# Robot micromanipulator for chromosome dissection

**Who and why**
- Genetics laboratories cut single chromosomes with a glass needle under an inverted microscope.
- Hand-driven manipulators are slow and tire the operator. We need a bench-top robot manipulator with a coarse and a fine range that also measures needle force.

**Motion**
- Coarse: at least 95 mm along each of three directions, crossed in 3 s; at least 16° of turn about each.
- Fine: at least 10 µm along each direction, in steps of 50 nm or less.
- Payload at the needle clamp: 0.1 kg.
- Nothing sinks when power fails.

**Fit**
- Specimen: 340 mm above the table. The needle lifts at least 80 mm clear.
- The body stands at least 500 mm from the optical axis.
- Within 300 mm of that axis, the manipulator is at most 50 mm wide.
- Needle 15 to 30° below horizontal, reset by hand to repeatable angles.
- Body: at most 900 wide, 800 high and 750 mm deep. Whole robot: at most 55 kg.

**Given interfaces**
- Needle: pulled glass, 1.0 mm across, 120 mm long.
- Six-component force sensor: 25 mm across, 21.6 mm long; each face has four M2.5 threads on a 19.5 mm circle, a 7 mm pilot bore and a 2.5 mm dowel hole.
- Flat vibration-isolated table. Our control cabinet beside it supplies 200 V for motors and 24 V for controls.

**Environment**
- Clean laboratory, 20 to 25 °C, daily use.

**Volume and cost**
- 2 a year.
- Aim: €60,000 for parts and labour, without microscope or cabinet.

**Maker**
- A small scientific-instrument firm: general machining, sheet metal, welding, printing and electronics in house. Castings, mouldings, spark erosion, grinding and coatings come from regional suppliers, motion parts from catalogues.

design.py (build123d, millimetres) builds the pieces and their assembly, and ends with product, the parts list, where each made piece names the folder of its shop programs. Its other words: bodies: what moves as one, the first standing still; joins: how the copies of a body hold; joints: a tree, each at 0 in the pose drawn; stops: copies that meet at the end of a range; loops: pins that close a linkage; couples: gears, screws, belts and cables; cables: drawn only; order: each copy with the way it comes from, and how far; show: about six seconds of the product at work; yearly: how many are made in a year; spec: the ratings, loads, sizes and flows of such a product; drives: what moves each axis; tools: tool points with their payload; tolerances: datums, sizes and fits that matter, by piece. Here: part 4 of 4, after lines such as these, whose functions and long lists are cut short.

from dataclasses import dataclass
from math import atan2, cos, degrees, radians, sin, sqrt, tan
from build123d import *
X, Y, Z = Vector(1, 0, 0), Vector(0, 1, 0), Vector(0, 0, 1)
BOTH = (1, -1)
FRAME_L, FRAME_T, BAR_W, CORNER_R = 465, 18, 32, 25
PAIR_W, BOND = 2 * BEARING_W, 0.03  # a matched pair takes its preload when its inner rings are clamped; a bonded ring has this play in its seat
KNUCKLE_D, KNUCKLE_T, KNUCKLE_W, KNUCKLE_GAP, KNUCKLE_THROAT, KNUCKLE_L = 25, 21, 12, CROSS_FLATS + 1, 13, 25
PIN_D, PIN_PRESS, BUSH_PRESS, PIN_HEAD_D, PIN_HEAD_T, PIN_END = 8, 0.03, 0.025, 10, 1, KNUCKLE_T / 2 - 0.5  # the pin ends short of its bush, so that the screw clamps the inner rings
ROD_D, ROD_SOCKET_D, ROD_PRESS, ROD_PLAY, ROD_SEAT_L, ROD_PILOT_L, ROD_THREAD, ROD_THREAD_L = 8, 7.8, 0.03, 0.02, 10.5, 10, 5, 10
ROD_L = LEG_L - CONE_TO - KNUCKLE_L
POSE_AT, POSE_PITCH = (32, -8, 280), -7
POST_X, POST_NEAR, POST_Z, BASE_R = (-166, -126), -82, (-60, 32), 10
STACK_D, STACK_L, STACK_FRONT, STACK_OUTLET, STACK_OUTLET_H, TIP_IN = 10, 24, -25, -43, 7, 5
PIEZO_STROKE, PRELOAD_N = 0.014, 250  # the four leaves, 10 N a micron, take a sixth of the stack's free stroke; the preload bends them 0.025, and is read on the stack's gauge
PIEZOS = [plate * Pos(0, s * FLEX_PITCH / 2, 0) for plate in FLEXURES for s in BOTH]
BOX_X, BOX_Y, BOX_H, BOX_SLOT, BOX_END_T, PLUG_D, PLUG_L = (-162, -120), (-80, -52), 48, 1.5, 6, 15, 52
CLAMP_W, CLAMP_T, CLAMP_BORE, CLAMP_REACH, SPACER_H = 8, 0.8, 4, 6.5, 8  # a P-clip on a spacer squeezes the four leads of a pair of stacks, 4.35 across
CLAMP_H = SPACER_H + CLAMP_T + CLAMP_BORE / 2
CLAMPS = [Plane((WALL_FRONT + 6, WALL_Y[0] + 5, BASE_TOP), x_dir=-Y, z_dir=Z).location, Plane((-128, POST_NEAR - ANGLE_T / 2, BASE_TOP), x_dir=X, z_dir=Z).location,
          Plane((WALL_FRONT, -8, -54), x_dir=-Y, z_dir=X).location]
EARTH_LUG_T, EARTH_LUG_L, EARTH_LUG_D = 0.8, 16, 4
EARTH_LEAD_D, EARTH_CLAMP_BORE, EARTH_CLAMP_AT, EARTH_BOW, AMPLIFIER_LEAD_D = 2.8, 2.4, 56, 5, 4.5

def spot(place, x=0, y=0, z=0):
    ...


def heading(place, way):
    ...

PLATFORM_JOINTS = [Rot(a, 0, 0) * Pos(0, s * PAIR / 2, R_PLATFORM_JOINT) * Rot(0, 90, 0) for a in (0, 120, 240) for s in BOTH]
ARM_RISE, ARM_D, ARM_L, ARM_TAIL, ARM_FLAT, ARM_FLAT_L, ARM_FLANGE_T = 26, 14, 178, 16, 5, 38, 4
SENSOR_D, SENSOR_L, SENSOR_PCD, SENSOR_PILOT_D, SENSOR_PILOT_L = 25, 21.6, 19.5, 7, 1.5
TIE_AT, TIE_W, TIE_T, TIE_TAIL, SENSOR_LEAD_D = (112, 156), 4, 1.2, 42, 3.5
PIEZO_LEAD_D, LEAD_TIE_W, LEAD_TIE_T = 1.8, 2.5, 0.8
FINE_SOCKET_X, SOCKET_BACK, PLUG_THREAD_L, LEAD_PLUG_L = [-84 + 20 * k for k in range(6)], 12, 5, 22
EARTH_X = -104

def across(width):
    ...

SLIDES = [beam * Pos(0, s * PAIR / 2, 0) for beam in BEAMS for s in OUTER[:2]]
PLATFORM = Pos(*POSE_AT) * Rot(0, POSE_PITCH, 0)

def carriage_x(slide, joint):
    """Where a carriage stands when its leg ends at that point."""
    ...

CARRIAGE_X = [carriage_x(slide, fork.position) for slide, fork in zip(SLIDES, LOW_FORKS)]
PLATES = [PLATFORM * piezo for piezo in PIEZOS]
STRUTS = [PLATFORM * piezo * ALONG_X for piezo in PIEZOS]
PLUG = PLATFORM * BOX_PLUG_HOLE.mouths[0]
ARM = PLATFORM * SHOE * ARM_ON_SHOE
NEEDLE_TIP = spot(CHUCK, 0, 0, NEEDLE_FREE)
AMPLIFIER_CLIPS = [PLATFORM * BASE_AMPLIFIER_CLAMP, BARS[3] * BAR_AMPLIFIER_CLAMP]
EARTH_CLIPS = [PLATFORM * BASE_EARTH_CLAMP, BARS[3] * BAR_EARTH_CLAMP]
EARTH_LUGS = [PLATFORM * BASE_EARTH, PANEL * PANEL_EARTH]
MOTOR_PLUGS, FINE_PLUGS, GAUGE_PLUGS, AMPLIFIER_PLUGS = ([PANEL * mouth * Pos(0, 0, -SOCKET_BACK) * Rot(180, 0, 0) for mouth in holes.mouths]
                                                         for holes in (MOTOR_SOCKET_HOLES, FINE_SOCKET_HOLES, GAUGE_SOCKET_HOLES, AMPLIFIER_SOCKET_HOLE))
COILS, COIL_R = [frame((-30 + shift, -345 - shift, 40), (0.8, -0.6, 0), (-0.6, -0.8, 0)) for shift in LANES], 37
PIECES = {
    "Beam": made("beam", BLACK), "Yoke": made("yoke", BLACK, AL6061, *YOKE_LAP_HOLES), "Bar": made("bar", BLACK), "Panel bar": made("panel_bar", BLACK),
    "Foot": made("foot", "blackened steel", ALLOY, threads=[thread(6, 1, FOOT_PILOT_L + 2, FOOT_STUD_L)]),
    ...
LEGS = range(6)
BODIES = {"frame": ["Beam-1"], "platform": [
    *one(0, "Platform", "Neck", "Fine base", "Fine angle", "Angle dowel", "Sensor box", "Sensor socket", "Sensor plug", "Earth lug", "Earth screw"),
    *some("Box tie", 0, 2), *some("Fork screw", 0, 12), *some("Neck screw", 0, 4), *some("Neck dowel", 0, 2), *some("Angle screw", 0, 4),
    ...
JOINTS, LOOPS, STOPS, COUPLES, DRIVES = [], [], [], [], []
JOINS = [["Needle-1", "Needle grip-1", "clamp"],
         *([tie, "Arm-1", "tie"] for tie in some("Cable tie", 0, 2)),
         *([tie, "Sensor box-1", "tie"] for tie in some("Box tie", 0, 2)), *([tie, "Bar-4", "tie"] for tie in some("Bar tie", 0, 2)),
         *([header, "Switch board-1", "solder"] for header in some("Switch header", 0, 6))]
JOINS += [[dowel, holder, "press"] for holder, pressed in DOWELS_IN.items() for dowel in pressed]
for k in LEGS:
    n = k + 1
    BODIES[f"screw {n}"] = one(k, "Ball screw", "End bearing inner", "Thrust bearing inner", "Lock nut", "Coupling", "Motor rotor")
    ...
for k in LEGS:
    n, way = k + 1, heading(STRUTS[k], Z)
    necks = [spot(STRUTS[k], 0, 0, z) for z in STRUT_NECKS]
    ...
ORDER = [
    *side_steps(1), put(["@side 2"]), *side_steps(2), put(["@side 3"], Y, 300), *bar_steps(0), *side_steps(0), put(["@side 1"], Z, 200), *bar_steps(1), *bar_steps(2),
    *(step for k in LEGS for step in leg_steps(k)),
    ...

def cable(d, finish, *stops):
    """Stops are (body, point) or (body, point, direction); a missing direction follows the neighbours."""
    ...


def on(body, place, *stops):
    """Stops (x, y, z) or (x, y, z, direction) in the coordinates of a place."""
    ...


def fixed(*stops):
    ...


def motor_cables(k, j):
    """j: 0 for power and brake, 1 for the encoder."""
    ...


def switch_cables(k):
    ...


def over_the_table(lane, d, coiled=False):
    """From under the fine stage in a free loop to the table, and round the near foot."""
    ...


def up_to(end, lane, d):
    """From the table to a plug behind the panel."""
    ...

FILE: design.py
def piezo_cables(k):
    """Side by side: the stack's coaxial drive lead, and its gauge's screened four-core lead."""
    step = 4 * (k % 2)
    stops = on("platform", PLATES[k], (STACK_OUTLET, 0, STACK_OUTLET_H, Z))
    start = spot(PIEZOS[k], STACK_OUTLET)
    before = [[(start.X + 1, start.Y - 12, 68 + step / 2, -Y), *([(start.X + 1, -18, 68 + step / 2, -Y)] if start.Y > 0 else [])],
              [(-202 - step, start.Y - 6 - step, start.Z + 14, Z), (-184, start.Y - 10 - step, 60 + step, X)],
              [(start.X + 10, 31 - step, start.Z + 2, X), (-106, 31 - step, -66, X + Z * 0.4)]][k // 2]
    after = [[(-80 + step, -76, 50), (-58 + step, -128, -5), (-66 + step, -108, -115)], [(-92, -102 - step, -5), (-76, -104 - step, -115)], [(-88, -50, -74 - step), (-74, -92 + step, -122 - step)]][k // 2]
    gripped = on("platform", PLATFORM * CLAMPS[k // 2], *((x, CLAMP_REACH, CLAMP_H + 0.75 * BOTH[1 - k % 2], X) for x in across(CLAMP_W + 2)))
    stops += [*on("platform", PLATFORM, *before), *gripped, *on("platform", PLATFORM, *after), *over_the_table(k + 1, 3, k in (0, 2, 3))]
    aside = {"platform": heading(STRUTS[k], Z) * 0.75, "frame": heading(COILS[0], Z)}
    return [cable(PIEZO_LEAD_D, "#d8d8d8 rubber", *((body, point + aside[body] * s, *way) for body, point, *way in stops), *up_to(spot(plug, 0, 0, LEAD_PLUG_L), k + 1, 3))
            for s, plug in zip(BOTH, (FINE_PLUGS[k], GAUGE_PLUGS[k]))]


def through_clip(body, clip, bore, way=1):
    return on(body, clip, *((way * x, CLAMP_REACH, CLAMP_T + bore / 2, X * way) for x in across(CLAMP_W + 2)))


def amplifier_cable():
    """From the far side of the box to the clip on the spine, over the table to the clip on the panel's bar, and in a loop to its plug."""
    d, end = AMPLIFIER_LEAD_D, spot(AMPLIFIER_PLUGS[0], 0, 0, LEAD_PLUG_L)
    return cable(d, "#e6e4dc rubber", *on("platform", PLATFORM, (BOX_X[1] - 24, BOX_Y[1], POST_Z[0] - 32, Y)), *through_clip("platform", AMPLIFIER_CLIPS[0], CLAMP_BORE, -1),
                 *on("platform", PLATFORM, (-88, -38, -96, -Y - Z * 0.3), (-80, -110, -104)), *over_the_table(0, d),
                 *fixed((260, 0, d, Y + X * 0.6), (400, 110, d, X)), *through_clip("frame", AMPLIFIER_CLIPS[1], CLAMP_BORE),
                 *fixed((end.X - 12, end.Y - 3, end.Z - 36, -X), (end.X - 30, end.Y - 1, end.Z - 18, Z), (end.X - 12, end.Y, end.Z, X), (*end, X)))


def earth_cable():
    """A bow at the fine base and an arch at the panel keep every pull off the crimps."""
    d, barrel = EARTH_LEAD_D, (EARTH_LUG_L, 0, EARTH_LUG_D / 2)
    bow = ((EARTH_LUG_L + EARTH_CLAMP_AT - CLAMP_W) / 2, 0, EARTH_LUG_D / 2 + EARTH_BOW, X)
    return cable(d, "#8f9a3a rubber", *on("platform", EARTH_LUGS[0], (*barrel, X), bow), *through_clip("platform", EARTH_CLIPS[0], EARTH_CLAMP_BORE),
                 *on("platform", PLATFORM, (-80, -62, -68), (-66, -100, -130)), *over_the_table(7, d),
                 *fixed((290, EARTH_X - 50, d, Y + X * 0.6), (FRAME_L - 48, EARTH_X, d, X)), *through_clip("frame", EARTH_CLIPS[1], EARTH_CLAMP_BORE),
                 *on("frame", EARTH_LUGS[1], (EARTH_LUG_L, 0, 28, X), (EARTH_LUG_L + 13, 0, 15, -Z), (*barrel, -X)))


# Supply, from the control cabinets beside the robot. Their stop button works a safety relay that takes the torque off all six servo amplifiers, drops the brakes
# and ramps the piezo amplifiers down to 0 V. Each lead has a plug behind the panel; there and at the top motors' joiners, no plug fits a socket of another kind:
#   200 V three-phase, 0.6 A rated and 1.9 A peak: servo amplifier k, through a motor socket (5 A) and its power cable to motor k
#   24 V, 0.3 A each: brake output of amplifier k, in the same cable to brake k
#   5 V, 0.1 A each: encoder input of amplifier k, through an encoder socket and its cable to encoder k
#   -20 to 150 V, 0.14 A peak: piezo amplifier k, through a fine socket and a coaxial lead, whose screen is the return, to stack k
#   5 V, 10 mA each: gauge input of piezo amplifier k, through a gauge socket and a screened lead to the bridge on stack k
#   5 V, 0.1 A: the computer's measuring card, through the amplifier socket to the sensor box, and by the black lead to the force sensor
#   earth: frame and screens meet at the panel's stud, through threads and screw seats that are masked from the anodising; a lead of its own bonds the fine base,
#   and with it the stacks' cases and the arm, to the panel; each motor is earthed by a core of its power cable
# Limit switches and buffers guard the slides' ends. Alone, a slide brings a knuckle against its fork sooner, after some 50, so the legs have three guards of their own:
#   the controller keeps the two slides of a pair within 45, and every pivot 5 degrees inside its range
#   each amplifier, whatever the controller asks, limits its torque to 0.11 N m (120 N; the weight asks 71 at most), and a following error of 0.5 opens the safety relay for all six
#   single slides jog at 20 mm/s at most; so do all after power-up, until the six, moving as one, which turns no pivot, have each passed their own home switch at the right count
UNDER_ARM = (ARM_D + SENSOR_LEAD_D) / 2 + 0.3
CABLES = [
    *(c for k in LEGS for j in (0, 1) for c in motor_cables(k, j)), *(c for k in LEGS for c in switch_cables(k)), *(c for k in LEGS for c in piezo_cables(k)),
    cable(SENSOR_LEAD_D, "black rubber",
          *on("fine platform", ARM, (SENSOR_D / 2, 0, ARM_L + 8, X), (SENSOR_D / 2 + 11, 0, ARM_L - 4, -Z), (UNDER_ARM, 0, TIE_AT[1] + 3, -Z), (UNDER_ARM, 0, TIE_AT[0] - 2, -Z)),
          *on("platform", PLATFORM, (-272, 6, 95), (-284, -18, 20), (-272, -46, -58)), *on("platform", PLUG, (0, 0, PLUG_L, -Z))),
    amplifier_cable(), earth_cable()]


def move(seconds, shift=(0, 0, 0), turn=(0, 0, 0)):
    pose = Pos(Vector(POSE_AT) + Vector(shift)) * Rot(*turn)
    return {"move": {f"slide {k + 1}": carriage_x(SLIDES[k], (pose * PLATFORM_JOINTS[k]).position) - CARRIAGE_X[k] for k in LEGS}, "seconds": seconds}


STROKE, SWING = 106, 18.7
DIPPED = (0, POSE_PITCH, 0)
SHOW = [move(1.7, (STROKE / 2, 8, STROKE)), move(0.9, (STROKE / 2, 8 + STROKE / 2, STROKE / 2), (0, 0, -SWING / 2)),
        move(2, (0, 8 - STROKE / 2, STROKE / 2), (SWING / 2, 0, SWING / 2)), move(0.9, (-STROKE / 2, 0, 20), DIPPED), move(0.6, turn=DIPPED),
        {"move": {f"piezo {k + 1}": PIEZO_STROKE / 2 for k in LEGS}, "seconds": 0.3}, {"move": {f"piezo {k + 1}": 0 for k in LEGS}, "seconds": 0.3}]

# The legs' press seats stay tight in any H7 bore: they alone hold the rod against pull, and the yaw pivot against play
PRESS_SEATS = {"Rod": (ROD_SOCKET_D + ROD_PRESS, ROD_L + ROD_SEAT_L / 2), "Joint pin": (PIN_D + PIN_PRESS, -(KNUCKLE_T + PAIR_W) / 4), "Pin bush": (PIN_D + BUSH_PRESS, (KNUCKLE_T + PAIR_W) / 4)}
TOLERANCES = {name: {"features": [{"at": [0, 0, z], "d": d, "size": "js7", "ra": 0.8}]} for name, (d, z) in PRESS_SEATS.items()}

product = {
    "name": "Macro-micro parallel micromanipulator", "yearly": 2,
    "pieces": PIECES, "bodies": BODIES, "joins": JOINS, "joints": JOINTS, "loops": LOOPS, "stops": STOPS, "couples": COUPLES, "drives": DRIVES,
    "tools": [{"on": "Needle holder-1", "at": NEEDLE_TIP, "payload_kg": 0.1}],  # the holder's rating; a glass needle bears only millinewtons
    "cables": CABLES, "order": ORDER, "show": SHOW, "tolerances": TOLERANCES,
    "spec": {"grams": 41000, "volts": 200},
}
